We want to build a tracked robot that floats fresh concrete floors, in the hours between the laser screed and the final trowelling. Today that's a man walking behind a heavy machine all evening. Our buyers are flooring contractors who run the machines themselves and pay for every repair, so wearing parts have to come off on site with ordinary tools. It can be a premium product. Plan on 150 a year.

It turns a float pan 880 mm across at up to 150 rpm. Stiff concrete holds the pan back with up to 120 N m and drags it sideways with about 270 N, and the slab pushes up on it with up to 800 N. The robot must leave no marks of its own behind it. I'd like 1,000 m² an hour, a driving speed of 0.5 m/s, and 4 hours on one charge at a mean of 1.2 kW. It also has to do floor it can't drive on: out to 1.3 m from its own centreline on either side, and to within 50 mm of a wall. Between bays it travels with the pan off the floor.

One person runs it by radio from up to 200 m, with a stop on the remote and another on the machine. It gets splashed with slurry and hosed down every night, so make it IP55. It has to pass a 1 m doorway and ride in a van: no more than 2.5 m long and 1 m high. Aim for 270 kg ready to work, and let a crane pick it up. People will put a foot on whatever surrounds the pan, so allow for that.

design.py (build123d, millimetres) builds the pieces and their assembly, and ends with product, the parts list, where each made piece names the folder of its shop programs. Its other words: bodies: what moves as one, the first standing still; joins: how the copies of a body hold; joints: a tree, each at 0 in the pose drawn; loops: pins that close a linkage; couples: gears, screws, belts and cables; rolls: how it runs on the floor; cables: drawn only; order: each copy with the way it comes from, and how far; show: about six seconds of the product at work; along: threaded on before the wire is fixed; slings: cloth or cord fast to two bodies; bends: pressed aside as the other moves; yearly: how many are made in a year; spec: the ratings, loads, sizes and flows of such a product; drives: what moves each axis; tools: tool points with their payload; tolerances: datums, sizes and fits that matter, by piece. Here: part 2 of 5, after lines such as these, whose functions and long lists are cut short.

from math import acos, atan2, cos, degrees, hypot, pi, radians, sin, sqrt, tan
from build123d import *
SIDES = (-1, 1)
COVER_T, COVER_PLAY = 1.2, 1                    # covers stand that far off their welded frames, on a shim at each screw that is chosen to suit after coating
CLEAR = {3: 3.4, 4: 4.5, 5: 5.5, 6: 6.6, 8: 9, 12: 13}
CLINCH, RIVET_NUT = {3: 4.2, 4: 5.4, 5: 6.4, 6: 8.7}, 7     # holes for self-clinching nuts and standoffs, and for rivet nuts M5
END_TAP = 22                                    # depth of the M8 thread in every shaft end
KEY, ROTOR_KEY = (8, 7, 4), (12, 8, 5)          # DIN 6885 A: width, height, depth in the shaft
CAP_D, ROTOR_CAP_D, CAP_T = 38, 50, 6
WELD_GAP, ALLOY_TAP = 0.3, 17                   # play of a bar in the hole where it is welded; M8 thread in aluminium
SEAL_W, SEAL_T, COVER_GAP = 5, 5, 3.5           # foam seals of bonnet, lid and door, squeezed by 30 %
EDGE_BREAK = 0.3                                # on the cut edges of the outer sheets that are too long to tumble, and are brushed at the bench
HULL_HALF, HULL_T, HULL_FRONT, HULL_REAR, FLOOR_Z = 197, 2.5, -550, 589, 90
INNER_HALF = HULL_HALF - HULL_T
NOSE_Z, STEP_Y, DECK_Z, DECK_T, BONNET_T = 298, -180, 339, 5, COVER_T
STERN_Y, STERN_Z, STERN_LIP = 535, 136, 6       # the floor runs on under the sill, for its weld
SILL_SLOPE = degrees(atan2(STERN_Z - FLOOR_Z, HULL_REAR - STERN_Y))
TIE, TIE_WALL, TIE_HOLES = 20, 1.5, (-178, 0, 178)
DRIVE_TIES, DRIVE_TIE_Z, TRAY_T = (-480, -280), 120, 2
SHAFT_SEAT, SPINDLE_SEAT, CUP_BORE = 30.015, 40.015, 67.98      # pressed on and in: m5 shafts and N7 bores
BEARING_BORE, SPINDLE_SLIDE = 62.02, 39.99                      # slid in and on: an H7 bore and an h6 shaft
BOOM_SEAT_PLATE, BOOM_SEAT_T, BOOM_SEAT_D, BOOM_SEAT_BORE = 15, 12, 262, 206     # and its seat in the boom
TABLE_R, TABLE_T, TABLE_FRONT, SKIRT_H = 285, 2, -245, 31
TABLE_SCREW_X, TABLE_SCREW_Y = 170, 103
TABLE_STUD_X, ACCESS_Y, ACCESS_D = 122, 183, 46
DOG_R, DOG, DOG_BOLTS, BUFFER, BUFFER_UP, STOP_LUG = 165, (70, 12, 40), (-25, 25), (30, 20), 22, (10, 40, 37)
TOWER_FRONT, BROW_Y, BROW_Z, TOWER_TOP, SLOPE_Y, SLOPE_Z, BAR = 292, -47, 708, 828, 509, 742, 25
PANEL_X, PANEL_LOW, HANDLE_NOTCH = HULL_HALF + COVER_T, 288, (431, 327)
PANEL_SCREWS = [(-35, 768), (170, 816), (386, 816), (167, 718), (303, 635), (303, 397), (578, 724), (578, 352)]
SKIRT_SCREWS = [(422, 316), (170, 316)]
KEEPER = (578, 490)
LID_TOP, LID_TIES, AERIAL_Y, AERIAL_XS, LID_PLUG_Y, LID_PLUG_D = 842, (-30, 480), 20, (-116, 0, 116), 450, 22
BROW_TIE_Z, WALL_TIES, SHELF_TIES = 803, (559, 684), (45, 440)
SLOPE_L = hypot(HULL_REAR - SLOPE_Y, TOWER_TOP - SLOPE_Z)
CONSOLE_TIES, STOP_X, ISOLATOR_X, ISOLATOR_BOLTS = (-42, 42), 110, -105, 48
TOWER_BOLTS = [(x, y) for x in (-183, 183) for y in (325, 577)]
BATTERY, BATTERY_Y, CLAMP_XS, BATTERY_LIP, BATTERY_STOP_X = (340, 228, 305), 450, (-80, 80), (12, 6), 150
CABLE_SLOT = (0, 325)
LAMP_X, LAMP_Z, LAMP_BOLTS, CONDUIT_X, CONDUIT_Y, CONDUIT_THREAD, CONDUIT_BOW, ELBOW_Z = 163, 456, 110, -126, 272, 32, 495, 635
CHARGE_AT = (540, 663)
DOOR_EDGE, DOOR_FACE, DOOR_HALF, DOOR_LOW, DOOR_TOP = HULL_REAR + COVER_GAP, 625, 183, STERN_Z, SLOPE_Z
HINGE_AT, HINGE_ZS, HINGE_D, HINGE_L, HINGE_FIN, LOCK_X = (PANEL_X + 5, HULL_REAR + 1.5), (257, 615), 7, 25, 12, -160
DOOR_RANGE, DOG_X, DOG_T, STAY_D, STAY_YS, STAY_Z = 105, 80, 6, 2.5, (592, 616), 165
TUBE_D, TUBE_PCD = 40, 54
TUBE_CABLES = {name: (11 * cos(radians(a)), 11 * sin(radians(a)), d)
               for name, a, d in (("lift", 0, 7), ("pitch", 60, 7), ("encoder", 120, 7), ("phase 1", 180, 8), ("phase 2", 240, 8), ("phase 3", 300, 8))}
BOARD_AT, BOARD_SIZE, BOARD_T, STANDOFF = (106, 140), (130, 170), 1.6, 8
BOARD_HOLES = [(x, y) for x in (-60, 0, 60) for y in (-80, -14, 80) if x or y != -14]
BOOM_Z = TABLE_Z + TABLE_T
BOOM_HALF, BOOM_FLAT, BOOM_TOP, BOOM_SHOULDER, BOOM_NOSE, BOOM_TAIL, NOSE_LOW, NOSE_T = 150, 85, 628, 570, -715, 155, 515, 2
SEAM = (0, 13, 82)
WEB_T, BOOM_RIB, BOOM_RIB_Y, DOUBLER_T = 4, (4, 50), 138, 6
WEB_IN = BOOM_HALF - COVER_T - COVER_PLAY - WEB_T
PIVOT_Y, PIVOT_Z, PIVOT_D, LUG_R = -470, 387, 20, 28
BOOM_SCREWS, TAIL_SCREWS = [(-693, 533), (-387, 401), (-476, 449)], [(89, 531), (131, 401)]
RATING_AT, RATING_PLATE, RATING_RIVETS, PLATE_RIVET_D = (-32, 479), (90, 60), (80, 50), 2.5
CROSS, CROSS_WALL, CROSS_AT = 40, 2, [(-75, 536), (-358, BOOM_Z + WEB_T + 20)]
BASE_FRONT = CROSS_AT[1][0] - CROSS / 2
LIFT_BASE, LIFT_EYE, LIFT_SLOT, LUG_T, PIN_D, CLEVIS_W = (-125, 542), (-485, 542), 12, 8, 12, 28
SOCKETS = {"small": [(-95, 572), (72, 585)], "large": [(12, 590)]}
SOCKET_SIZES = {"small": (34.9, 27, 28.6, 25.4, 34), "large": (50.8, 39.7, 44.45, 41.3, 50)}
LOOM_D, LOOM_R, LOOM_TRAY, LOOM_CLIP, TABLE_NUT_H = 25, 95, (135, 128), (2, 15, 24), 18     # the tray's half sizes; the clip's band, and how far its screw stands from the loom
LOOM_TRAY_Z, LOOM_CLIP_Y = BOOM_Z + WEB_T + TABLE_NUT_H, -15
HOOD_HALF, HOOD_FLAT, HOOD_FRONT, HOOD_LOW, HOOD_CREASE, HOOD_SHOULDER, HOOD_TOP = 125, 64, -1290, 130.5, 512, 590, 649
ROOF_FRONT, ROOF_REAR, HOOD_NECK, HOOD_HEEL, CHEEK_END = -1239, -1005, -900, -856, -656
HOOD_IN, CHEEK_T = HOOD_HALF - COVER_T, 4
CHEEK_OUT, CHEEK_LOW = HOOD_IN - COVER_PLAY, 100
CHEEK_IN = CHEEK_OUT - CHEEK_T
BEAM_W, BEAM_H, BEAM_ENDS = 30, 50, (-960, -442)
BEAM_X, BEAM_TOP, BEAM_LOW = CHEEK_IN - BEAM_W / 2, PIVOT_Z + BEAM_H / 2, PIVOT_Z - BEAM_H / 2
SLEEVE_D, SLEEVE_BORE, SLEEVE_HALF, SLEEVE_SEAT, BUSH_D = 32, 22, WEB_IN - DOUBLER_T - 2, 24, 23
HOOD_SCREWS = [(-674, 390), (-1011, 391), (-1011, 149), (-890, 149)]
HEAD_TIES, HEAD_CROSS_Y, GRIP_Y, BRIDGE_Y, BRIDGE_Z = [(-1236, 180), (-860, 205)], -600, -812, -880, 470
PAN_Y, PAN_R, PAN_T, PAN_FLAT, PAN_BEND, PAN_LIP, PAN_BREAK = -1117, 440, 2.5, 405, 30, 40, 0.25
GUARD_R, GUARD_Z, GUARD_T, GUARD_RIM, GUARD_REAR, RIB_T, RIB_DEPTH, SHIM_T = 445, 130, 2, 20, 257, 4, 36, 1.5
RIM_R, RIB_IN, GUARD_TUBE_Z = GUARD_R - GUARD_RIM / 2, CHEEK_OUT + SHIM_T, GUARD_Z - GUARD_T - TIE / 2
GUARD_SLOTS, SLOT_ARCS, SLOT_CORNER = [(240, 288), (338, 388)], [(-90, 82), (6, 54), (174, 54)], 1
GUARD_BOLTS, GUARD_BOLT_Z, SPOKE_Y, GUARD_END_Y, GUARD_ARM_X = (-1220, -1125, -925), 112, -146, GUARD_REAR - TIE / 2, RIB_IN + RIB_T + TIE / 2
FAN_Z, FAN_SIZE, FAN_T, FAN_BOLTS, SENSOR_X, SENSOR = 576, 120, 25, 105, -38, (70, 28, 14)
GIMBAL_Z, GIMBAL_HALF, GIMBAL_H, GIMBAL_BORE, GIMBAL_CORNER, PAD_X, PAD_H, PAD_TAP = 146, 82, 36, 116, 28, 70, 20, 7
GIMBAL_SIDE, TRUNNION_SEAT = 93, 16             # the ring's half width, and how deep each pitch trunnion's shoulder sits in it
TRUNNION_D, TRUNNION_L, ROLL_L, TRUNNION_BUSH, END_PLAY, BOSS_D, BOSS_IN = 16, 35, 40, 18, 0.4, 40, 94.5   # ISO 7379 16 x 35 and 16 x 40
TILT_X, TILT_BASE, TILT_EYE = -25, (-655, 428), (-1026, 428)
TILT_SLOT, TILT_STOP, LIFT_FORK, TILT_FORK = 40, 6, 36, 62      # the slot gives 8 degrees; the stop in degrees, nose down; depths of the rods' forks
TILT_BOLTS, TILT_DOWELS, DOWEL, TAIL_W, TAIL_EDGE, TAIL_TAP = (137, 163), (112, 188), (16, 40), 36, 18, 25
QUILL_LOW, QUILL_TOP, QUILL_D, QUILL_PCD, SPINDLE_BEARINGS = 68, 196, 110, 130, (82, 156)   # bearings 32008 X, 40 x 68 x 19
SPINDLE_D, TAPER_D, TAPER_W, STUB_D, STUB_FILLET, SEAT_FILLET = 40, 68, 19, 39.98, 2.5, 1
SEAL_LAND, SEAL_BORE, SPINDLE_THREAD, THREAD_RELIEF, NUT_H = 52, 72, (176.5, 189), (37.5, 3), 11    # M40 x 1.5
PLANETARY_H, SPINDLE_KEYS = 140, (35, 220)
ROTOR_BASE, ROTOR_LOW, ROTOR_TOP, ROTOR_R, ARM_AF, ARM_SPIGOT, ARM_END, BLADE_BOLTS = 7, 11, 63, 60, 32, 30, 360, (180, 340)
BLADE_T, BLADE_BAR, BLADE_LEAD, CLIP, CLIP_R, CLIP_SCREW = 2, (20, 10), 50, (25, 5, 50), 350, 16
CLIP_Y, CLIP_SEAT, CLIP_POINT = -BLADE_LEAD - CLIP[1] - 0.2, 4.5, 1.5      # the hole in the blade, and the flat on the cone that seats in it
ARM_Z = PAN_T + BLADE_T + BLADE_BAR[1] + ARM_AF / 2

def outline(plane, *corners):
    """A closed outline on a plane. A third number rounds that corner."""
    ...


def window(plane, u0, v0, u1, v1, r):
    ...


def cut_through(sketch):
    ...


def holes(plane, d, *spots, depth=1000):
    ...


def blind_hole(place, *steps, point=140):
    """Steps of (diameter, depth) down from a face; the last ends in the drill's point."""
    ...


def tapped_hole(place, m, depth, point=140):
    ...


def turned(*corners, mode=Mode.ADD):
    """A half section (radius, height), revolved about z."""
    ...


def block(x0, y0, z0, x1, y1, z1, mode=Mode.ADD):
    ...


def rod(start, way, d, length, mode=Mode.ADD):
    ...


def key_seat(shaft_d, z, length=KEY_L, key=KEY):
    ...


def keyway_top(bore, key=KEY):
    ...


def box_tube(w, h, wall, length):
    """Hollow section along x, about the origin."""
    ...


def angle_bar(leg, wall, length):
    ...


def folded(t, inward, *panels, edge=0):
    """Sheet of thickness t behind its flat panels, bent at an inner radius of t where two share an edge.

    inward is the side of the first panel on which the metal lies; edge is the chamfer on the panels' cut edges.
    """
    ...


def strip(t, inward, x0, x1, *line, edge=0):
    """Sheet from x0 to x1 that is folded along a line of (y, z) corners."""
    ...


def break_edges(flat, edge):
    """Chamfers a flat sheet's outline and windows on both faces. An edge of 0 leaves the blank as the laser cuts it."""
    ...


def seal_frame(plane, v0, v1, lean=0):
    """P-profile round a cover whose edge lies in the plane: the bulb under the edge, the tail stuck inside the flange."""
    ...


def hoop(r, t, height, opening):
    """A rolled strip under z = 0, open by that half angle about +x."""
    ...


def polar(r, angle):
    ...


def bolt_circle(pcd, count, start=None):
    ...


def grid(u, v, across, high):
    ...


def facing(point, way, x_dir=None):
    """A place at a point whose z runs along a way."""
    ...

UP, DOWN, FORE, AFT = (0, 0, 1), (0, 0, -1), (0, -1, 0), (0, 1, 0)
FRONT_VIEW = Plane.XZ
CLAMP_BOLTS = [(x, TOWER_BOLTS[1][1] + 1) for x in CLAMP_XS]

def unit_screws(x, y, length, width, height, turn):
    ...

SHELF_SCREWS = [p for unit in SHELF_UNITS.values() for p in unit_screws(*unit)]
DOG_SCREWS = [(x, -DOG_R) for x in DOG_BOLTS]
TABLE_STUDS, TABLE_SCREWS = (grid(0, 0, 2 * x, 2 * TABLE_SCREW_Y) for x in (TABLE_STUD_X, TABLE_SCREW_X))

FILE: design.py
def make_turntable(edge=EDGE_BREAK):
    corner = sqrt(TABLE_R ** 2 - TABLE_FRONT ** 2)
    with BuildPart() as table:
        with BuildSketch():
            with BuildLine():
                ThreePointArc((corner, TABLE_FRONT), (0, TABLE_R), (-corner, TABLE_FRONT))
                Line((-corner, TABLE_FRONT), (corner, TABLE_FRONT))
            make_face()
        extrude(amount=TABLE_T, dir=UP)
        holes(Plane.XY, BOOM_SEAT_D + 1, (0, 0))
        cut_through(window(Plane.XY, -125, -232, 125, -196, 15))
        holes(Plane.XY, ACCESS_D, (0, ACCESS_Y))    # a small swing brings it over each screw of the slew reducer
        holes(Plane.XY, CLEAR[5], *TABLE_SCREWS)
        holes(Plane.XY, CLEAR[6], *DOG_SCREWS, *TABLE_STUDS)
        break_edges(table, edge)
    return table.part


def make_table_bracket():
    """It hangs on a stud from the boom's base, and carries the turntable outside the cover; x = 0 at the stud."""
    reach = TABLE_SCREW_X - TABLE_STUD_X
    with BuildPart() as bracket:
        extrude(window(Plane.XY, -12, -12, reach + 10, 12, 9), amount=-TABLE_T)
        holes(Plane.XY, 6, (0, 0))
        holes(Plane.XY, CLINCH[5], (reach, 0))
    return bracket.part


SKIRT_OPENING = degrees(acos(-TABLE_FRONT / TABLE_R))


def make_turntable_skirt():
    with BuildPart() as skirt:
        hoop(TABLE_R, TABLE_T, SKIRT_H, SKIRT_OPENING)
    return skirt.part


DOG_TAP = 12


def make_stop_dog():
    """Covers a limit switch at 2 mm, and then meets a buffer."""
    with BuildPart() as dog:
        Box(*DOG, align=(Align.CENTER, Align.CENTER, Align.MAX))
        for x in DOG_BOLTS:
            tapped_hole(Pos(x, 0, 0), 6, DOG_TAP, 118)
    return dog.part


def make_stop_lug():
    """z = 0 under the buffer; x points up."""
    t, w, high = STOP_LUG
    with BuildPart() as lug:
        block(-BUFFER_UP, -w / 2, -t, high - BUFFER_UP, w / 2, 0)
        holes(Plane.XY, 8, (0, 0))
    return lug.part


# Boom

def make_boom_base():
    """It runs on to the front cross, as a truss that takes the slew drive's side load."""
    edge, front, rear = WEB_IN - 16, BASE_FRONT + CROSS + 10, -200
    with BuildPart() as base:
        extrude(window(Plane.XY, -WEB_IN, BASE_FRONT, WEB_IN, BOOM_TAIL - 10, 2), amount=WEB_T)
        cut_through(outline(Plane.XY, (22 - edge, front, 8), (edge - 22, front, 8), (0, rear - 22, 8)))
        for s in SIDES:
            cut_through(outline(Plane.XY, (s * edge, front + 22, 8), (s * edge, rear, 8), (s * 22, rear, 8)))
        holes(Plane.XY, BOOM_SEAT_D + WELD_GAP, (0, 0))
        holes(Plane.XY, CLEAR[6], *DOG_SCREWS, *TABLE_STUDS)
    return base.part


def make_boom_rib():
    with BuildPart() as rib:
        Box(2 * WEB_IN, *BOOM_RIB)
    return rib.part


def make_boom_web():
    top, nose, tail, tip = BOOM_SHOULDER - 10, BOOM_NOSE + 10, BOOM_TAIL - 10, PIVOT_Y - LUG_R
    with BuildPart() as web:
        extrude(outline(Plane.YZ, (tail, BOOM_Z), (tail, top, 5), (nose, top, 5), (nose, NOSE_LOW + 2, 5), (-416, 421, 2), (-416, PIVOT_Z + LUG_R, 2),
                        (tip, PIVOT_Z + LUG_R, LUG_R - 1), (tip, PIVOT_Z - LUG_R, LUG_R - 1), (-364, PIVOT_Z - LUG_R, 5), (-338, BOOM_Z)), amount=WEB_T)
        cut_through(window(Plane.YZ, -35, 420, 110, 512, 20))
        cut_through(outline(Plane.YZ, (-320, 445, 10), (-320, 530, 10), (-150, 530, 6)))
        cut_through(outline(Plane.YZ, (-275, 425, 6), (-105, 510, 10), (-105, 425, 10)))
        cut_through(outline(Plane.YZ, (-345, 532, 12), (-345, 455, 12), (-425, 455, 20), (-650, 532, 5)))
        holes(Plane.YZ, PIVOT_D, (PIVOT_Y, PIVOT_Z))
        holes(Plane.YZ, 4, *BOOM_SCREWS, *TAIL_SCREWS)
    return web.part


def make_pivot_doubler():
    """It thickens the web's lug, back to the front cross."""
    tip, top = PIVOT_Y - LUG_R, CROSS_AT[1][1] + CROSS / 2
    with BuildPart() as plate:
        extrude(outline(Plane.YZ, (BASE_FRONT, PIVOT_Z - LUG_R), (BASE_FRONT, top), (-416, PIVOT_Z + LUG_R, 10), (tip, PIVOT_Z + LUG_R, LUG_R - 1), (tip, PIVOT_Z - LUG_R, LUG_R - 1)), amount=DOUBLER_T)
        holes(Plane.YZ, PIVOT_D, (PIVOT_Y, PIVOT_Z))
        holes(Plane.YZ, CLEAR[6], BOOM_SCREWS[1])       # room for a cover screw's tip
    return plate.part


LOOM_SCREW_X, LOOM_UP = LOOM_R + LOOM_CLIP[2], LOOM_D / 2 + LOOM_CLIP[0]


def make_boom_cross():
    with BuildPart() as tube:
        box_tube(CROSS, CROSS, CROSS_WALL, 2 * WEB_IN)
        holes(Plane.XY.offset(CROSS / 2), RIVET_NUT, (LOOM_SCREW_X, 0), depth=5)
    return tube.part


def make_loom_tray():
    with BuildPart() as tray:
        extrude(window(Plane.XY, -LOOM_TRAY[0], -LOOM_TRAY[1], *LOOM_TRAY, 10), amount=TRAY_T)
        holes(Plane.XY, 80, (0, 0))
        holes(Plane.XY, CLEAR[6], *TABLE_STUDS)
        holes(Plane.XY, CLINCH[5], (LOOM_SCREW_X, LOOM_CLIP_Y))
    return tray.part


def make_lift_lug():
    y, z = LIFT_BASE
    back = CROSS_AT[0][0] - CROSS / 2
    with BuildPart() as lug:
        extrude(outline(Plane.YZ, (back, z - 23), (back, z + 14), (y - 15, z + 15, 12), (y - 15, z - 15, 12)), amount=LUG_T / 2, both=True)
        holes(Plane.YZ, PIN_D + 0.2, LIFT_BASE)
    return lug.part


def boom_shell(front, rear, edge):
    """The chamfered section between two side outlines of (y, z) corners, each from the shoulder down."""
    front_top, rear_top = (front[0][0] if front[0][0] < 0 else SEAM[0] + 1), (rear[0][0] if rear[0][0] > SEAM[2] else SEAM[0])
    top = [(s * BOOM_FLAT, y, BOOM_TOP) for s, y in ((-1, front_top), (1, front_top), (1, rear_top), (-1, rear_top))]
    chamfers = [[(s * BOOM_FLAT, front_top, BOOM_TOP), (s * BOOM_FLAT, rear_top, BOOM_TOP), (s * BOOM_HALF, *rear[0]), (s * BOOM_HALF, *front[0])] for s in SIDES]
    folded(COVER_T, DOWN, top, *chamfers, *[[(s * BOOM_HALF, *p) for p in front + rear[::-1]] for s in SIDES], edge=edge)
    holes(Plane.XY, TUBE_D + 6, (0, 0))


def make_boom_cover(edge=EDGE_BREAK):
    with BuildPart() as cover:
        boom_shell([(BOOM_NOSE, BOOM_SHOULDER), (BOOM_NOSE, NOSE_LOW), (-413, 415), (-413, 354), (-366, 354), (-333, BOOM_Z + 0.5)], [(SEAM[1], BOOM_SHOULDER), (SEAM[2], BOOM_Z + 0.5)], edge)
        holes(Plane.YZ, CLEAR[4], *BOOM_SCREWS)
        holes(Plane.YZ.offset(-BOOM_HALF), PLATE_RIVET_D, *grid(*RATING_AT, *RATING_RIVETS), depth=5)
    return cover.part


def make_tail_cover(edge=EDGE_BREAK):
    with BuildPart() as cover:
        boom_shell([(SEAM[1] + 1, BOOM_SHOULDER), (SEAM[2] + 1, BOOM_Z + 0.5)], [(BOOM_TAIL, BOOM_SHOULDER), (BOOM_TAIL, BOOM_Z + 0.5)], edge)
        holes(Plane.YZ, CLEAR[4], *TAIL_SCREWS)
    return cover.part


def boom_end(low, t):
    """A plate that closes the cover's section."""
    half = [(BOOM_HALF - COVER_T, low), (BOOM_HALF - COVER_T, BOOM_SHOULDER - 0.8, 2), (BOOM_FLAT - 0.7, BOOM_TOP - COVER_T, 2)]
    extrude(outline(FRONT_VIEW, *half, *[(-c[0], *c[1:]) for c in reversed(half)]), amount=t)


def make_nose_plate():
    with BuildPart() as nose:
        boom_end(NOSE_LOW + 1, NOSE_T)
        cut_through(outline(FRONT_VIEW, (-85, NOSE_LOW - 5), (-70, NOSE_LOW + 18, 6), (45, NOSE_LOW + 18, 6), (60, NOSE_LOW - 5)))
        for size, spots in SOCKETS.items():
            holes(FRONT_VIEW, SOCKET_SIZES[size][3] + 1, *spots)
            holes(FRONT_VIEW, CLEAR[3], *[p for spot in spots for p in grid(*spot, SOCKET_SIZES[size][1], SOCKET_SIZES[size][1])])
    return nose.part


def make_tail_plate():
    with BuildPart() as tail:
        boom_end(BOOM_Z + 0.5, COVER_T)
    return tail.part


def make_rating_plate():
    w, h = RATING_PLATE
    with BuildPart() as tag:
        extrude(window(Plane.XY, -w / 2, -h / 2, w / 2, h / 2, 4), amount=1)
        holes(Plane.XY, PLATE_RIVET_D + 0.3, *grid(0, 0, *RATING_RIVETS))
    return tag.part


PIVOT_HALF, PIVOT_GROUND = WEB_IN + WEB_T - 0.25, PIVOT_D - 0.05


def make_pivot_shaft():
    half, r = PIVOT_HALF, PIVOT_GROUND / 2
    with BuildPart() as shaft:
        turned((0, -half), (r - 1, -half), (r, 1 - half), (r, half - 1), (r - 1, half), (0, half))
        for s in SIDES:
            tapped_hole(facing((0, 0, s * half), (0, 0, s)), 8, END_TAP)
    return shaft.part


PIN_GRIP, PIN_GROOVE, PIN_NECK = CLEVIS_W + 0.3, 1.2, 9


def make_clevis_pin():
    """Grooved for an E-clip DIN 6799 9."""
    r = PIN_D / 2 - 0.04
    with BuildPart() as pin:
        turned((0, -3), (8.5, -3), (9, -2.5), (9, 0), (r, 0), (r, PIN_GRIP), (PIN_NECK / 2, PIN_GRIP), (PIN_NECK / 2, PIN_GRIP + PIN_GROOVE), (r, PIN_GRIP + PIN_GROOVE),
               (r, PIN_GRIP + 3.5), (r - 1, PIN_GRIP + 4.5), (0, PIN_GRIP + 4.5))
    return pin.part


# Head frame, hood and guard

def make_pivot_sleeve():
    """Bored at both ends for flanged bushes 20 x 23 x 21.5."""
    half = [(SLEEVE_BORE / 2, SLEEVE_HALF - SLEEVE_SEAT), (BUSH_D / 2, SLEEVE_HALF - SLEEVE_SEAT), (BUSH_D / 2, SLEEVE_HALF - 0.5),
            (BUSH_D / 2 + 0.5, SLEEVE_HALF), (SLEEVE_D / 2 - 1, SLEEVE_HALF), (SLEEVE_D / 2, SLEEVE_HALF - 1)]
    with BuildPart() as sleeve:
        turned(*half, *[(r, -z) for r, z in reversed(half)])
    return sleeve.part


BEAM_L, BEAM_MID = BEAM_ENDS[1] - BEAM_ENDS[0], sum(BEAM_ENDS) / 2
BEAM_RELIEF = (HOOD_SCREWS[0][0] - BEAM_MID, HOOD_SCREWS[0][1] - PIVOT_Z)


def make_head_beam():
    with BuildPart() as beam:
        box_tube(BEAM_W, BEAM_H, CROSS_WALL, BEAM_L)
        holes(FRONT_VIEW, SLEEVE_D + WELD_GAP, (PIVOT_Y - BEAM_MID, 0))
        holes(FRONT_VIEW, CLEAR[6], BEAM_RELIEF)    # room for a hood screw's tip
        holes(Plane.XY.offset(BEAM_H / 2), RIVET_NUT, (BRIDGE_Y - BEAM_MID, 0), depth=5)
    return beam.part


def make_head_cross():
    with BuildPart() as tube:
        box_tube(CROSS, CROSS, CROSS_WALL, 2 * (CHEEK_IN - BEAM_W))
    return tube.part


def make_head_tie():
    with BuildPart() as tube:
        box_tube(TIE, TIE, TIE_WALL, 2 * CHEEK_IN)
    return tube.part


def make_lift_lever():
    """The slot lets the lowered head rest on the slab by its own weight."""
    y, z = LIFT_EYE
    with BuildPart() as lever:
        extrude(outline(Plane.YZ, (PIVOT_Y - 32, PIVOT_Z - 28, 26), (PIVOT_Y + 32, PIVOT_Z - 28, 26), (y + 16, z + 16, 13), (y - LIFT_SLOT - 16, z + 16, 13)), amount=LUG_T / 2, both=True)
        holes(Plane.YZ, SLEEVE_D + WELD_GAP, (PIVOT_Y, PIVOT_Z))
        with BuildSketch(Plane.YZ) as slot, Locations((y - LIFT_SLOT / 2, z)):
            SlotCenterToCenter(LIFT_SLOT, PIN_D + 0.2)
        cut_through(slot.sketch)
    return lever.part


def make_pitch_lug():
    y, z = TILT_BASE
    front, top = HEAD_CROSS_Y - CROSS / 2, PIVOT_Z + CROSS / 2
    with BuildPart() as lug:
        extrude(outline(Plane.YZ, (front, top - 34), (front, top), (front + 30, top), (y + 8, z + 15, 12), (y - 15, z + 15, 12), (y - 15, z - 15, 12)), amount=LUG_T / 2, both=True)
        holes(Plane.YZ, PIN_D + 0.2, TILT_BASE)
    return lug.part


def make_head_cheek():
    low, front, heel = CHEEK_LOW, HOOD_FRONT + 40, PAN_Y + GUARD_REAR - TIE - 4
    with BuildPart() as cheek:
        extrude(outline(Plane.YZ, (CHEEK_END - 4, BEAM_TOP - 2, 2), (-1030, BEAM_TOP - 2, 15), (front, 200, 15), (front, low, 5), (heel, low, 5), (heel, GUARD_Z + 3, 3),
                        (HOOD_HEEL - 5, GUARD_Z + 3, 3), (CHEEK_END - 4, BEAM_LOW + 4, 3)), amount=CHEEK_T)
        cut_through(outline(Plane.YZ, (-1215, 185, 8), (-1025, 372, 15), (-985, 372, 10), (-985, 185, 15)))
        cut_through(outline(Plane.YZ, (-950, 340, 12), (-740, 340, 8), (-845, 220, 15), (-950, 220, 12)))
        holes(Plane.YZ, BOSS_D + WELD_GAP, (PAN_Y, GIMBAL_Z))
        holes(Plane.YZ, 4, *HOOD_SCREWS)
        holes(Plane.YZ, CLINCH[6], *[(y, GUARD_BOLT_Z) for y in GUARD_BOLTS])
    return cheek.part


TRUNNION_HEAD = GIMBAL_SIDE - TRUNNION_SEAT + TRUNNION_L
BOSS_FLOOR = TRUNNION_HEAD - 1 - END_PLAY


def make_gimbal_boss():
    with BuildPart() as boss:
        turned((TRUNNION_BUSH / 2, BOSS_IN), (BOSS_D / 2 - 1, BOSS_IN), (BOSS_D / 2, BOSS_IN + 1), (BOSS_D / 2, CHEEK_OUT - 1), (BOSS_D / 2 - 1, CHEEK_OUT), (13, CHEEK_OUT), (13, BOSS_FLOOR),
               (TRUNNION_BUSH / 2 + 0.5, BOSS_FLOOR), (TRUNNION_BUSH / 2, BOSS_FLOOR - 0.5))
    return boss.part


def make_head_grip():
    with BuildPart() as grip:
        strip(3, UP, -9, 9, (-50, 0), (-32, 0), (-20, 22), (20, 22), (32, 0), (50, 0))
    return grip.part


SENSOR_SCREWS = unit_screws(SENSOR_X, BRIDGE_Y, *SENSOR, 0)


def make_cable_bridge():
    rise, foot = BRIDGE_Z - BEAM_TOP, BEAM_X - 14
    with BuildPart() as bridge:
        strip(2, UP, -17, 17, (-BEAM_X - 12, 0), (-foot, 0), (14 - foot, rise), (foot - 14, rise), (foot, 0), (BEAM_X + 12, 0))
        holes(Plane.XY, CLEAR[5], (0, -BEAM_X), (0, BEAM_X))
        holes(Plane.XY, CLINCH[4], *[(0, x) for x, _ in SENSOR_SCREWS])
    return bridge.part


def brow(z):
    """Where the hood's front slope lies at that height."""
    return HOOD_FRONT + (ROOF_FRONT - HOOD_FRONT) * (z - HOOD_CREASE) / (HOOD_TOP - HOOD_CREASE)


def nape(z):
    """Where the hood's rear slope lies at that height."""
    return HOOD_NECK + (ROOF_REAR - HOOD_NECK) * (z - BEAM_TOP) / (HOOD_TOP - BEAM_TOP)


SEAM_GAP = 0.55     # the hood's corner seams are left open by this much for the weld, and ground


def make_hood_side(edge=EDGE_BREAK):
    top = HOOD_SHOULDER - SEAM_GAP
    with BuildPart() as side:
        extrude(outline(Plane.YZ, (HOOD_FRONT, HOOD_LOW), (HOOD_HEEL, HOOD_LOW), (CHEEK_END, BEAM_LOW), (CHEEK_END, BEAM_TOP), (HOOD_NECK, BEAM_TOP),
                        (nape(top), top), (brow(top), top), (HOOD_FRONT, HOOD_CREASE)), amount=COVER_T)
        holes(Plane.YZ, CLEAR[4], *HOOD_SCREWS)
        break_edges(side, edge)
    return side.part


def make_hood_roof(edge=EDGE_BREAK):
    x, z = (Vector(HOOD_HALF, HOOD_SHOULDER) + Vector(HOOD_FLAT - HOOD_HALF, HOOD_TOP - HOOD_SHOULDER).normalized() * SEAM_GAP).to_tuple()[:2]
    ridge = lambda s: [(s * HOOD_FLAT, ROOF_FRONT, HOOD_TOP), (s * HOOD_FLAT, ROOF_REAR, HOOD_TOP)]
    with BuildPart() as roof:
        folded(COVER_T, DOWN, ridge(-1) + ridge(1)[::-1], *[ridge(s) + [(s * x, nape(z), z), (s * x, brow(z), z)] for s in SIDES], edge=edge)
    return roof.part


def gable(slope, low):
    """The outline of a hood's end, inside its sides and roof."""
    half = [(HOOD_IN, low), (HOOD_IN, HOOD_SHOULDER - 0.8), (HOOD_FLAT - 0.8, HOOD_TOP - COVER_T - 0.15)]
    return [(x, slope(z), z) for x, z in half] + [(-x, slope(z), z) for x, z in reversed(half)]


def make_hood_front(edge=EDGE_BREAK):
    face = [(x, HOOD_FRONT, z) for x, z in ((-HOOD_IN, HOOD_LOW), (HOOD_IN, HOOD_LOW), (HOOD_IN, HOOD_CREASE), (-HOOD_IN, HOOD_CREASE))]
    with BuildPart() as front:
        folded(COVER_T, AFT, face, gable(brow, HOOD_CREASE), edge=edge)
    return front.part


FAN = facing((0, nape(FAN_Z), FAN_Z), (0, HOOD_TOP - BEAM_TOP, HOOD_NECK - ROOF_REAR), (1, 0, 0))


def make_hood_back(edge=EDGE_BREAK):
    """The fan behind its grille blows on the pan motor and reducer; the air leaves under the hood."""
    with BuildPart() as back:
        folded(COVER_T, FORE, gable(nape, BRIDGE_Z + 40))
        holes(Plane(FAN), CLEAR[4], *grid(0, 0, FAN_BOLTS, FAN_BOLTS))
        for r in range(24, FAN_SIZE // 2 - 6, 9):
            for angle in range(5, 360, 90):
                revolve(outline(Plane(FAN * Rot(0, 0, angle) * Rot(90, 0, 0)), (r, -5), (r + 6, -5), (r + 6, 5), (r, 5)), Axis(FAN), 80, mode=Mode.SUBTRACT)
        break_edges(back, edge)
    return back.part


GUARD_OPENING = 52.5     # half the angle that the rim leaves open at the rear


def make_guard(edge=EDGE_BREAK):
    """About the pan's axis."""
    with BuildPart() as guard:
        with BuildSketch():
            Circle(RIM_R + 2)
            with Locations((0, GUARD_REAR)):
                Rectangle(2 * GUARD_R, GUARD_R, align=(Align.CENTER, Align.MIN), mode=Mode.SUBTRACT)
        extrude(amount=-GUARD_T)
        cut_through(window(Plane.XY, -RIB_IN, HOOD_FRONT + 34 - PAN_Y, RIB_IN, GUARD_R, 3))
        for r0, r1 in GUARD_SLOTS:
            for middle, span in SLOT_ARCS:
                revolve(outline(Plane.XZ.rotated((0, 0, middle - span / 2)), (r0, -5), (r1, -5), (r1, 5), (r0, 5)), Axis.Z, span, mode=Mode.SUBTRACT)
                fillet(guard.edges(Select.LAST).filter_by(Axis.Z), SLOT_CORNER)
        for s in SIDES:
            for y in GUARD_BOLTS[1:]:
                cut_through(window(Plane.XY, s * 135, y - PAN_Y - 38, s * 190, y - PAN_Y + 38, 2))
        break_edges(guard, edge)
    return guard.part


def make_guard_rim():
    """A rolled tube, open toward +x. Its ends are welded shut"""
    with BuildPart() as rim:
        with BuildSketch(Plane.XZ.rotated((0, 0, GUARD_OPENING))) as section, Locations((RIM_R, 0)):
            Circle(GUARD_RIM / 2)
            Circle(GUARD_RIM / 2 - TIE_WALL, mode=Mode.SUBTRACT)
        revolve(section.sketch, Axis.Z, 360 - 2 * GUARD_OPENING)
    return rim.part


def to_rim(offset):
    """How far a tube at that distance from the pan's axis runs before it meets the guard's rim, and the mitre of its end."""
    left, right = (sqrt((GUARD_R - GUARD_RIM) ** 2 - (offset + s * TIE / 2) ** 2) for s in SIDES)
    return round((left + right) / 2 - 0.1, 1), round(degrees(atan2(right - left, TIE)), 1)


def make_guard_rib():
    """Both cross tubes run through its notches, and the guard arm lies against its nose."""
    notch, nose = TIE + WELD_GAP, SPOKE_Y - 75
    with BuildPart() as rib:
        extrude(outline(Plane.YZ, (GUARD_REAR, -TIE), (GUARD_REAR - TIE, -TIE), (GUARD_REAR - TIE, 0), (nose, 0), (nose, -TIE + 4), (SPOKE_Y - TIE, -RIB_DEPTH, 20), (GUARD_REAR, -RIB_DEPTH, 5)), amount=RIB_T)
        block(-1, SPOKE_Y - notch / 2, -TIE, RIB_T + 1, SPOKE_Y + notch / 2, 1, Mode.SUBTRACT)
        holes(Plane.YZ, CLEAR[6], *[(y - PAN_Y, GUARD_BOLT_Z - GUARD_Z + GUARD_T) for y in GUARD_BOLTS])
    return rib.part


def mitred_tube(start, end, mitre, both=False, wall=TIE_WALL):
    """A square tube along x; its end is cut to a mitre."""
    skew = TIE * tan(radians(mitre))
    box_tube(TIE, TIE, wall, 2 * GUARD_R)
    plan = outline(Plane.XY, (start + both * skew, -TIE), (end - skew, -TIE), (end + skew, TIE), (start - both * skew, TIE))
    extrude(plan, amount=TIE, both=True, mode=Mode.INTERSECT)


def make_guard_spoke():
    """With the guard end it carries a foot on the guard's edge, from rim to rim."""
    half, mitre = to_rim(SPOKE_Y)
    with BuildPart() as spoke:
        mitred_tube(-half, half, mitre, True, CROSS_WALL)
    return spoke.part


def make_guard_end():
    half, mitre = to_rim(GUARD_END_Y)
    with BuildPart() as tube:
        mitred_tube(-half, half, mitre, True, CROSS_WALL)
    return tube.part


def make_guard_arm():
    with BuildPart() as tube:
        mitred_tube(TIE / 2 - SPOKE_Y, *to_rim(GUARD_ARM_X))
    return tube.part


def make_guard_shim():
    """It fills the gap between rib and cheek, in the thickness that the two weldments leave."""
    with BuildPart() as shim:
        extrude(window(Plane.YZ, GUARD_BOLTS[0] - 14, CHEEK_LOW - 8, GUARD_BOLTS[-1] + 14, GUARD_BOLT_Z + 10, 3), amount=SHIM_T)
        holes(Plane.YZ, CLEAR[8], *[(y, GUARD_BOLT_Z) for y in GUARD_BOLTS])
    return shim.part


# Gimbal, spindle and rotor, about the pan's axis

ROLL_HEAD = GIMBAL_HALF + 1 + END_PLAY
ROLL_SEAT = ROLL_HEAD - ROLL_L
TAIL_FACE, TAIL_END = TILT_X - LUG_T / 2, TILT_DOWELS[1] + TAIL_EDGE


def gimbal_outline():
    w, h, r, back = GIMBAL_SIDE, GIMBAL_HALF, GIMBAL_CORNER, TAIL_FACE - TAIL_W
    return outline(Plane.XY, (-w, -h, r), (w, -h, r), (w, h, r), (TAIL_FACE, h, 10), (TAIL_FACE, TAIL_END, 5), (back, TAIL_END, 5), (-w, h, 40))


def make_gimbal_ring():
    """The shoulders of the pitch trunnions sit in H7 seats, which take their bending at 75 MPa. The pitch lever is dowelled and bolted to the side of its tail."""
    with BuildPart() as ring:
        extrude(gimbal_outline(), amount=GIMBAL_H / 2, both=True)
        holes(Plane.XY, GIMBAL_BORE, (0, 0))
        holes(FRONT_VIEW, TRUNNION_BUSH, (0, 0))
        holes(Plane.YZ, 12, (0, 0))
        for s in SIDES:
            rod((s * GIMBAL_SIDE, 0, 0), (-s, 0, 0), TRUNNION_D, TRUNNION_SEAT, Mode.SUBTRACT)
        holes(Plane.YZ, DOWEL[0], *[(y, 0) for y in TILT_DOWELS])
        for y in TILT_BOLTS:
            tapped_hole(facing((TAIL_FACE, y, 0), (1, 0, 0)), 12, TAIL_TAP, 118)
        for s in SIDES:
            tapped_hole(facing((s * PAD_X, 0, GIMBAL_H / 2), UP), 6, PAD_TAP)
    return ring.part


def make_pitch_lever():
    """With the pin in the middle of the slot the pan lies down on the slab, 4 degrees either way. The toe meets the rear head tie before the rotor can reach the guard.

    Two dowels take its torque, 15 kN each; the screws only hold it on. Their holes are drilled and reamed through lever and gimbal ring screwed together, and the two stay a pair.
    """
    (y, z), (tie_y, tie_z) = TILT_EYE, HEAD_TIES[1]
    front, rear, low, high = PAN_Y + TILT_DOWELS[0] - TAIL_EDGE, PAN_Y + TAIL_END, GIMBAL_Z - GIMBAL_H / 2 - 2, GIMBAL_Z + GIMBAL_H / 2
    toe = [tuple(Vector(PAN_Y, GIMBAL_Z) + Vector(at - PAN_Y, tie_z - TIE / 2 - GIMBAL_Z).rotate(Axis.Z, -TILT_STOP))[:2] for at in (tie_y - 2, rear)]
    with BuildPart() as lever:
        extrude(outline(Plane.YZ, (front, low, 5), (rear, low, 5), (rear + 25, GIMBAL_Z + 5, 10), (toe[0][0], GIMBAL_Z + 5, 3), (*toe[0], 2), (*toe[1], 10), (rear - 30, high + 40, 30),
                        (y + TILT_SLOT + 15, z + 15, 12), (y - 15, z + 15, 12)), amount=LUG_T / 2, both=True)
        holes(Plane.YZ, CLEAR[12], *[(PAN_Y + at, GIMBAL_Z) for at in TILT_BOLTS])
        holes(Plane.YZ, DOWEL[0], *[(PAN_Y + at, GIMBAL_Z) for at in TILT_DOWELS])
        with BuildSketch(Plane.YZ) as slot, Locations((y + TILT_SLOT / 2, z)):
            SlotCenterToCenter(TILT_SLOT, PIN_D + 0.2)
        cut_through(slot.sketch)
    return lever.part


QUILL_FLANGE = GIMBAL_Z + GIMBAL_H / 2 + PAD_H


def make_spindle_housing():
    """A cup of a bearing 32008 X is pressed in from each end, back to back, and a seal 52 x 72 x 8 from below; the reducer's 110 pilot centres in its top."""
    r, cup, seal, low, high = QUILL_D / 2, CUP_BORE / 2, SEAL_BORE / 2, SPINDLE_BEARINGS[0] + TAPER_W, SPINDLE_BEARINGS[1]
    with BuildPart() as housing:
        turned((seal + 0.5, QUILL_LOW), (seal + 7, QUILL_LOW), (r, QUILL_LOW + 45), (r, QUILL_FLANGE), (79, QUILL_FLANGE), (80, QUILL_FLANGE + 1), (80, QUILL_TOP - 1), (79, QUILL_TOP),
               (55.5, QUILL_TOP), (55, QUILL_TOP - 0.5), (55, QUILL_TOP - 4.5), (38, QUILL_TOP - 4.5), (38, high + TAPER_W + 1), (cup + 1, high + TAPER_W + 1), (cup, high + TAPER_W), (cup, high),
               (30, high), (30, high - 2), (25, high - 2), (25, low + 2), (30, low + 2), (30, low),
               (cup, low), (cup, QUILL_LOW + 10), (cup + 1, QUILL_LOW + 9), (seal, QUILL_LOW + 9), (seal, QUILL_LOW + 0.5))
        holes(Plane.XY.offset(QUILL_TOP), CLEAR[8], *bolt_circle(QUILL_PCD, 4), depth=15)
        holes(FRONT_VIEW, 12, (0, GIMBAL_Z))
        for s in SIDES:
            holes(FRONT_VIEW.offset(s * r), TRUNNION_D, (0, GIMBAL_Z), depth=r - ROLL_SEAT)
    return housing.part


def make_spindle():
    """The lower cone is pressed against its collar; the upper one slides, and the nut sets it to 0.02 of end play.

    With the pan on its edge, 830 N m bend the stub by 132 MPa, 240 in its fillet.
    """
    r, slide, land, stub, thread = SPINDLE_SEAT / 2, SPINDLE_SLIDE / 2, SEAL_LAND / 2, STUB_D / 2, SPINDLE_D / 2
    low, foot, top, (start, end), (neck, relief) = SPINDLE_BEARINGS[0], ROTOR_LOW + 2, SPINDLE_KEYS[1] + 25, SPINDLE_THREAD, THREAD_RELIEF
    with BuildPart() as spindle:
        turned((0, foot), (stub - 1, foot), (stub, foot + 1), (stub, ROTOR_TOP, STUB_FILLET), (land - 1, ROTOR_TOP), (land, ROTOR_TOP + 2), (land, low), (r, low, SEAT_FILLET),
               (r, low + TAPER_W), (slide, low + TAPER_W + 1), (slide, start - relief), (neck / 2, start - relief), (neck / 2, start), (thread, start), (thread, end - 1), (thread - 1, end),
               (12.49, end), (12.49, top - 1), (11.5, top), (0, top))
        key_seat(SPINDLE_D, SPINDLE_KEYS[0], key=ROTOR_KEY)
        key_seat(25, SPINDLE_KEYS[1])
        tapped_hole(facing((0, 0, foot), DOWN), 8, END_TAP)
    return spindle.part


ARM_ANGLES, LOCK_R, ARM_SOCKET, ROTOR_CROWN = (45, 135, 225, 315), 42, 35, ARM_Z + ARM_SPIGOT / 2 + 10
ARM_START, ARM_RUN_OUT, DIMPLE = ROTOR_R - ARM_SOCKET + 1, 14, (8.2, 5)

def make_rotor_hub():
    """The chamfer of its bore clears the spindle's fillet."""
    bore, recess, lead, boss = SPINDLE_D / 2, ROTOR_CAP_D / 2 + 1, STUB_FILLET + 0.3, 35
    with BuildPart() as hub:
        turned((bore, ROTOR_LOW), (recess, ROTOR_LOW), (recess, ROTOR_BASE), (ROTOR_R - 1, ROTOR_BASE), (ROTOR_R, ROTOR_BASE + 1), (ROTOR_R, ROTOR_CROWN - 1), (ROTOR_R - 1, ROTOR_CROWN),
               (boss, ROTOR_CROWN), (boss, ROTOR_TOP - 1), (boss - 1, ROTOR_TOP), (bore + lead, ROTOR_TOP), (bore, ROTOR_TOP - lead))
        block(0, -ROTOR_KEY[0] / 2, 0, keyway_top(SPINDLE_D, ROTOR_KEY), ROTOR_KEY[0] / 2, ROTOR_TOP, Mode.SUBTRACT)
        for angle in ARM_ANGLES:
            rod((*polar(ROTOR_R, angle), ARM_Z), polar(-1, angle), ARM_SPIGOT, ARM_SOCKET, Mode.SUBTRACT)
            holes(Plane.XY.offset(ROTOR_CROWN), 8, polar(LOCK_R, angle), depth=ROTOR_CROWN - ARM_Z)
    return hub.part


def make_rotor_arm():
    """Along z, from the pan's axis outward. The spigot runs out into the hexagon on a cone, and its lock screw stands in a dimple.

    With the pan on its edge the spigot is bent from 0 to 230 MPa once a turn.
    """
    r, corner = ARM_SPIGOT / 2 - 0.01, ARM_AF / 2 + 3
    with BuildPart() as arm:
        with BuildSketch(Plane.XY.offset(ARM_START)):
            RegularPolygon(ARM_AF / 2, 6, major_radius=False)
        extrude(amount=ARM_END - ARM_START)
        turned((0, ARM_START), (r - 1, ARM_START), (r, ARM_START + 1), (r, ROTOR_R + 1), (corner, ROTOR_R + ARM_RUN_OUT), (corner, ARM_END), (0, ARM_END), mode=Mode.INTERSECT)
        holes(FRONT_VIEW, CLEAR[8], *[(0, x) for x in BLADE_BOLTS])
        blind_hole(facing((0, ARM_SPIGOT / 2, LOCK_R), AFT), DIMPLE, point=118)
    return arm.part


def make_blade():
    with BuildPart() as blade:
        extrude(outline(Plane.XY, (115, -BLADE_LEAD, 10), (392, -BLADE_LEAD, 10), (392, 90, 30), (115, 70, 20)), amount=BLADE_T)
        holes(Plane.XY, CLIP_SEAT, (CLIP_R, CLIP_Y + CLIP_SCREW))
    return blade.part


BLADE_BAR_ENDS = (BLADE_BOLTS[0] - 40, ARM_END)


def make_blade_bar():
    with BuildPart() as bar:
        block(BLADE_BAR_ENDS[0], -BLADE_BAR[0] / 2, 0, BLADE_BAR_ENDS[1], BLADE_BAR[0] / 2, BLADE_BAR[1])
        holes(Plane.XY, 8, *[(x, 0) for x in BLADE_BOLTS])
    return bar.part


def pan_section(depth):
    """The end of the flat, of the bend and of the lip, that deep under the pan's upper face."""
    bend = lambda angle: Vector(PAN_FLAT, PAN_T + PAN_BEND) + Vector(polar(PAN_BEND + depth, angle - 90))
    lip = (PAN_R - PAN_FLAT - (PAN_BEND + PAN_T) * sin(radians(PAN_LIP))) / cos(radians(PAN_LIP))
    return bend(0), bend(PAN_LIP / 2), bend(PAN_LIP), bend(PAN_LIP) + Vector(polar(lip, PAN_LIP))


def make_pan():
    top, under = pan_section(0), pan_section(PAN_T)
    with BuildPart() as pan:
        with BuildSketch(Plane.XZ) as section:
            with BuildLine():
                Polyline(top[0], (0, PAN_T), (0, 0), under[0])
                ThreePointArc(*under[:3])
                Polyline(under[2], under[3], top[3], top[2])
                ThreePointArc(*top[:3])
            make_face()
            chamfer(section.vertices().sort_by(Axis.X)[-2:], PAN_BREAK)
        revolve(axis=Axis.Z)
    return pan.part


def make_pan_clip():
    """The blade's leading edge drives its upright leg, and a locked screw in the other seats its point in the blade, against braking."""
    with BuildPart() as clip:
        angle_bar(*CLIP)
        holes(Plane.XY, 6, (0, CLIP_SCREW))
    return clip.part


# Tower

TOWER_SIDE = [(TOWER_FRONT, DECK_Z), (TOWER_FRONT, BROW_Z), (BROW_Y, BROW_Z), (BROW_Y, TOWER_TOP), (SLOPE_Y, TOWER_TOP), (HULL_REAR, SLOPE_Z)]
SKIN_HALF = INNER_HALF - 0.3


def make_tower_frame(edge=EDGE_BREAK):
    with BuildPart() as frame:
        extrude(outline(Plane.YZ, *TOWER_SIDE, (HULL_REAR, DECK_Z)), amount=HULL_T)
        cut_through(window(Plane.YZ, TOWER_FRONT + BAR, DECK_Z + BAR, HULL_REAR - BAR, BROW_Z, 10))
        cut_through(window(Plane.YZ, BROW_Y + BAR + 2, BROW_Z + BAR, SLOPE_Y - BAR, TOWER_TOP - BAR, 10))
        holes(Plane.YZ, CLINCH[5], *PANEL_SCREWS, KEEPER)
        break_edges(frame, edge)
    return frame.part


def side_panel():
    """Notched round the rear handle, which sits on the hull."""
    y, z = HANDLE_NOTCH
    extrude(outline(Plane.YZ, *TOWER_SIDE, (HULL_REAR, z), (y, z, 3), (y, PANEL_LOW), (STEP_Y, PANEL_LOW), (STEP_Y, DECK_Z)), amount=COVER_T)
    holes(Plane.YZ, CLEAR[5], *PANEL_SCREWS, KEEPER, *SKIRT_SCREWS)


def make_plain_panel(edge=EDGE_BREAK):
    with BuildPart() as panel:
        side_panel()
        break_edges(panel, edge)
    return panel.part


def make_socket_panel(edge=EDGE_BREAK):
    _, bolts, _, barrel, _ = SOCKET_SIZES["small"]
    with BuildPart() as panel:
        side_panel()
        cut_through(window(Plane.YZ, HULL_REAR - HINGE_FIN - 3, HINGE_ZS[1] - HINGE_L - 3, HULL_REAR + 5, HINGE_ZS[1] + HINGE_L + 3, 2))
        holes(Plane.YZ, barrel + 1, CHARGE_AT)
        holes(Plane.YZ, CLEAR[3], *grid(*CHARGE_AT, bolts, bolts))
        break_edges(panel, edge)
    return panel.part


SKIN_SCREWS = [(x, BROW_Y, BROW_TIE_Z) for x in TIE_HOLES[::2]] + [(x, TOWER_FRONT, z) for x in TIE_HOLES[::2] for z in WALL_TIES]
LAMP_SCREWS = [(s * LAMP_X, LAMP_Z + k * LAMP_BOLTS / 2) for s in SIDES for k in SIDES]


def make_tower_skin(edge=EDGE_BREAK):
    wall = FRONT_VIEW.offset(-TOWER_FRONT)
    with BuildPart() as skin:
        strip(COVER_T, AFT, -SKIN_HALF, SKIN_HALF, (TOWER_FRONT, DECK_Z + 0.5), *TOWER_SIDE[1:4], edge=edge)
        for x, y, z in SKIN_SCREWS:
            holes(FRONT_VIEW.offset(-y), CLEAR[5], (x, z), depth=5)
        holes(wall, CONDUIT_THREAD + 0.5, (CONDUIT_X, ELBOW_Z))
        holes(wall, CLEAR[4], *LAMP_SCREWS)
        holes(wall, 10, *[(s * LAMP_X, LAMP_Z) for s in SIDES])
        holes(Plane.XY, TUBE_D + 0.5, (0, 0))
        holes(Plane.XY, CLEAR[4], *bolt_circle(TUBE_PCD, 3))
    return skin.part


def make_console(edge=EDGE_BREAK):
    with BuildPart() as console:    # 22 mm panel holes to IEC 60947-5-1
        extrude(window(Plane.XY, -SKIN_HALF, -SLOPE_L / 2, SKIN_HALF, SLOPE_L / 2, 1), amount=-COVER_T)
        holes(Plane.XY, CLEAR[5], *[(x, v) for x in TIE_HOLES[::2] for v in CONSOLE_TIES])
        holes(Plane.XY, 22.5, (STOP_X, 0), (0, 0))
        holes(Plane.XY, 45, (ISOLATOR_X, 0))
        holes(Plane.XY, CLEAR[4], *grid(ISOLATOR_X, 0, ISOLATOR_BOLTS, ISOLATOR_BOLTS))
        break_edges(console, edge)
    return console.part


def tray_panels(face, rim, relief):
    """A four-cornered face and a flange from each of its edges to the rim, with the corners relieved."""
    face, rim = [Vector(p) for p in face], [Vector(p) for p in rim]
    edge = lambda p, k, gap: [p[k] + (p[k - 1] - p[k]).normalized() * gap, p[k - 1] + (p[k] - p[k - 1]).normalized() * gap]
    return [[p for k in range(4) for p in edge(face, k, relief)[::-1]], *[edge(face, k, relief) + edge(rim, k, relief - 1)[::-1] for k in range(4)]]


def make_lid(edge=EDGE_BREAK):
    plan = [(-PANEL_X, BROW_Y), (PANEL_X, BROW_Y), (PANEL_X, SLOPE_Y), (-PANEL_X, SLOPE_Y)]
    with BuildPart() as lid:
        folded(COVER_T, DOWN, *tray_panels([(*p, LID_TOP) for p in plan], [(*p, TOWER_TOP + COVER_GAP) for p in plan], 3.7), edge=edge)
        holes(Plane.XY, CLEAR[5], *[(x, y) for x in TIE_HOLES for y in LID_TIES])
        holes(Plane.XY, 16.5, *[(x, AERIAL_Y) for x in AERIAL_XS])
        holes(Plane.XY, LID_PLUG_D, (0, LID_PLUG_Y))
    return lid.part


def make_lid_seal():
    with BuildPart() as seal:
        seal_frame(Plane.XY.offset(TOWER_TOP + COVER_GAP), BROW_Y, SLOPE_Y)
    return seal.part


def make_door(edge=EDGE_BREAK):
    corners = lambda half, y: [(-half, y, DOOR_LOW), (half, y, DOOR_LOW), (half, y, DOOR_TOP), (-half, y, DOOR_TOP)]
    with BuildPart() as door:
        folded(COVER_T, FORE, *tray_panels(corners(DOOR_HALF, DOOR_FACE), corners(PANEL_X, DOOR_EDGE), 3.7), edge=edge)
        holes(FRONT_VIEW, 22.5, (LOCK_X, KEEPER[1]))
    return door.part


def make_door_seal():
    with BuildPart() as seal:
        seal_frame(Plane((0, DOOR_EDGE, 0), x_dir=(-1, 0, 0), z_dir=AFT), DOOR_LOW, DOOR_TOP, (PANEL_X - DOOR_HALF) / (DOOR_FACE - DOOR_EDGE))
    return seal.part


def make_door_dog():
    """It stands on the sill and reaches over the shut door's lower flange, so that the door comes off its pins only when open."""
    sill = lambda y: (y, FLOOR_Z + (y - STERN_Y) * tan(radians(SILL_SLOPE)) + HULL_T / cos(radians(SILL_SLOPE)))
    under, tip, y = DOOR_LOW + 4.5, DOOR_FACE - 13, STAY_YS[0]
    with BuildPart() as dog:
        extrude(outline(Plane.YZ, sill(y - 32), sill(y - 7), (y - 7, under), (tip, under), (tip, under + 8, 2), (y + 9, under + 11, 3), (y + 9, STAY_Z + 7, 3), (y - 10, STAY_Z + 7, 3)), amount=DOG_T / 2, both=True)
        holes(Plane.YZ, 6, (y, STAY_Z))
    return dog.part


def make_door_eye():
    with BuildPart() as eye:
        extrude(outline(Plane.YZ, (DOOR_FACE - COVER_T, STAY_Z - 10), (DOOR_FACE - COVER_T, STAY_Z + 7), (STAY_YS[1] - 8, STAY_Z + 7, 3), (STAY_YS[1] - 8, STAY_Z - 10, 3)), amount=DOG_T / 2, both=True)
        holes(Plane.YZ, 6, (STAY_YS[1], STAY_Z))
    return eye.part


CAM_T, CAM_SQUARE = 3, 8


def make_lock_cam():
    with BuildPart() as cam:
        extrude(window(Plane.XY, -10, -10, 30, 10, 6), amount=CAM_T)
        cut_through(outline(Plane.XY, *[polar((CAM_SQUARE + 0.3) / sqrt(2), a) for a in ARM_ANGLES]))
    return cam.part


def make_battery_tray():
    with BuildPart() as tray:
        extrude(window(Plane.XY, -INNER_HALF, TOWER_FRONT + 2, INNER_HALF, HULL_REAR, 1), amount=TRAY_T)
        cut_through(window(Plane.XY, -135, CABLE_SLOT[1] - 9, 135, 535, 12))
        holes(Plane.XY, CLEAR[6], *TOWER_BOLTS, *CLAMP_BOLTS)
    return tray.part


RAIL, CLAMP, CLAMP_L = (20, 3), (25, 3), 200


def make_battery_rail():
    with BuildPart() as rail:
        angle_bar(*RAIL, BATTERY[1])
    return rail.part


def make_battery_stop():
    """It stops the pack and holds its lip down; y = 0 at the lip's edge."""
    (lip, t), play = BATTERY_LIP, 0.5
    with BuildPart() as stop:
        extrude(outline(Plane.YZ, (-20, 0), (-play, 0), (-play, t + play), (lip / 2, t + play), (lip - 1, t + 3), (lip - 1, t + 12, 2), (-12, t + 12, 5)), amount=DOG_T / 2, both=True)
    return stop.part


CLAMP_FOOT, CLAMP_UP, CLAMP_SPAN = CLAMP_BOLTS[0][1] - BATTERY_Y - BATTERY[1] / 2, 15, 80


def make_battery_clamp():
    with BuildPart() as clamp:
        angle_bar(*CLAMP, CLAMP_L)
        holes(Plane.XY, CLEAR[6], *[(x, CLAMP_FOOT) for x in CLAMP_XS])
        holes(FRONT_VIEW, CLEAR[6], *[(s * CLAMP_SPAN / 2, CLAMP_UP) for s in SIDES])
    return clamp.part


BOARD_SCREWS = [(BOARD_AT[0] + x, BOARD_AT[1] + y) for x, y in BOARD_HOLES]


def make_shelf():
    with BuildPart() as shelf:
        extrude(window(Plane.XY, -188, 34, 188, 485, 8), amount=TRAY_T)
        cut_through(window(Plane.XY, -150, CABLE_SLOT[1] - 14, 150, CABLE_SLOT[1] + 38, 10))
        holes(Plane.XY, CLEAR[5], *[(x, y) for x in TIE_HOLES[::2] for y in SHELF_TIES])
        holes(Plane.XY, CLINCH[4], *SHELF_SCREWS)
        holes(Plane.XY, CLINCH[3], *BOARD_SCREWS)
    return shelf.part


TUBE_FLANGE, TUBE_DROP, BUNG_T = 10, 105, 8


def make_cable_tube():
    r = TUBE_D / 2
    with BuildPart() as tube:
        turned((r - 3, 3 - TUBE_DROP), (r - 2, -TUBE_DROP), (r - 1, -TUBE_DROP), (r, 1 - TUBE_DROP), (r, 0), (33, 0), (33, TUBE_FLANGE), (r - 1, TUBE_FLANGE), (r - 3, TUBE_FLANGE - 2))
        holes(Plane.XY, 4, *bolt_circle(TUBE_PCD, 3))
    return tube.part


def make_tube_bung():
    """Seals the tube and grips the cables, so that they twist only below it."""
    with BuildPart() as bung:
        rod((0, 0, 0), UP, TUBE_D - 5, BUNG_T)
        for x, y, d in TUBE_CABLES.values():
            holes(Plane.XY, d, (x, y))
    return bung.part


def make_tube_collar():
    with BuildPart() as collar:
        turned((TUBE_D / 2 - 0.5, 0), (45, 0), (45, 2), (TUBE_D / 2 - 0.5, 2))
    return collar.part


def make_controller_board():
    w, h = BOARD_SIZE
    with BuildPart() as board:
        block(-w / 2, -h / 2, 0, w / 2, h / 2, BOARD_T)
        holes(Plane.XY, 3.2, *BOARD_HOLES)
    return board.part


# Standard parts and bought units

CAP_HEADS = {3: 5.5, 4: 7, 5: 8.5, 6: 10, 8: 13, 12: 18}
BUTTON_HEADS = {4: (7.6, 2.2), 5: (9.5, 2.75), 6: (10.5, 3.3)}
HEXAGONS = {5: (8, 3.5), 6: (10, 4), 8: (13, 5.3)}


def hexagon(across, z0, z1, mode=Mode.ADD):
    with BuildSketch(Plane.XY.offset(z0)) as sketch:
        RegularPolygon(across / 2, 6, major_radius=False)
    extrude(sketch.sketch, amount=z1 - z0, mode=mode)


def make_cap_screw(m, length):
    with BuildPart() as screw:
        turned((0, -length), (m / 2, -length), (m / 2, 0), (CAP_HEADS[m] / 2, 0), (CAP_HEADS[m] / 2, m), (0, m))
        hexagon(0.75 * m, m / 2, m, Mode.SUBTRACT)
    return screw.part


def make_button_screw(m, length):
    d, high = BUTTON_HEADS[m]
    with BuildPart() as screw:
        turned((0, -length), (m / 2, -length), (m / 2, 0), (d / 2, 0), (d / 2, 0.5), (0.36 * d, 0.7 * high), (0.22 * d, high), (0, high))
        hexagon(0.6 * m, high / 3, high, Mode.SUBTRACT)
    return screw.part


def make_sunk_screw(length):
    with BuildPart() as screw:
        turned((0, -length), (4, -length), (4, -4.96), (8.96, 0), (0, 0))
        hexagon(5, -3.5, 0, Mode.SUBTRACT)
    return screw.part


def make_hex_bolt(m, length):
    with BuildPart() as bolt:
        rod((0, 0, 0), DOWN, m, length)
        hexagon(HEXAGONS[m][0], 0, HEXAGONS[m][1])
    return bolt.part


def make_set_screw(m, length, point=None):
    """point: the flat of a 90 degree cone."""
    cone = [(point / 2, -length), (m / 2, (m - point) / 2 - length)] if point else [(m / 2, -length)]
    with BuildPart() as screw:
        turned((0, -length), *cone, (m / 2, 0), (0, 0))
        hexagon(m / 2, -3, 0, Mode.SUBTRACT)
    return screw.part


def make_pin(d, length):
    """A dowel, a stud or a threaded rod."""
    with BuildPart() as pin:
        turned((0, 0), (d / 2, 0), (d / 2, length), (0, length))
    return pin.part


def make_shoulder_screw(length):
    with BuildPart() as screw:
        turned((0, -length - 18), (6, -length - 18), (6, -length), (7.98, -length), (7.98, 0), (12, 0), (12, 11), (0, 11))
        hexagon(8, 5, 11, Mode.SUBTRACT)
    return screw.part


def make_nut(m, across, high):
    with BuildPart() as nut:
        hexagon(across, 0, high)
        holes(Plane.XY, m, (0, 0))
    return nut.part


def make_slotted_nut():
    with BuildPart() as nut:
        turned((SPINDLE_D / 2, 0), (25, 0), (29, 2.5), (29, NUT_H), (SPINDLE_D / 2, NUT_H))
        with PolarLocations(29, 4):
            Box(5, 6, 3 * NUT_H, mode=Mode.SUBTRACT)
    return nut.part
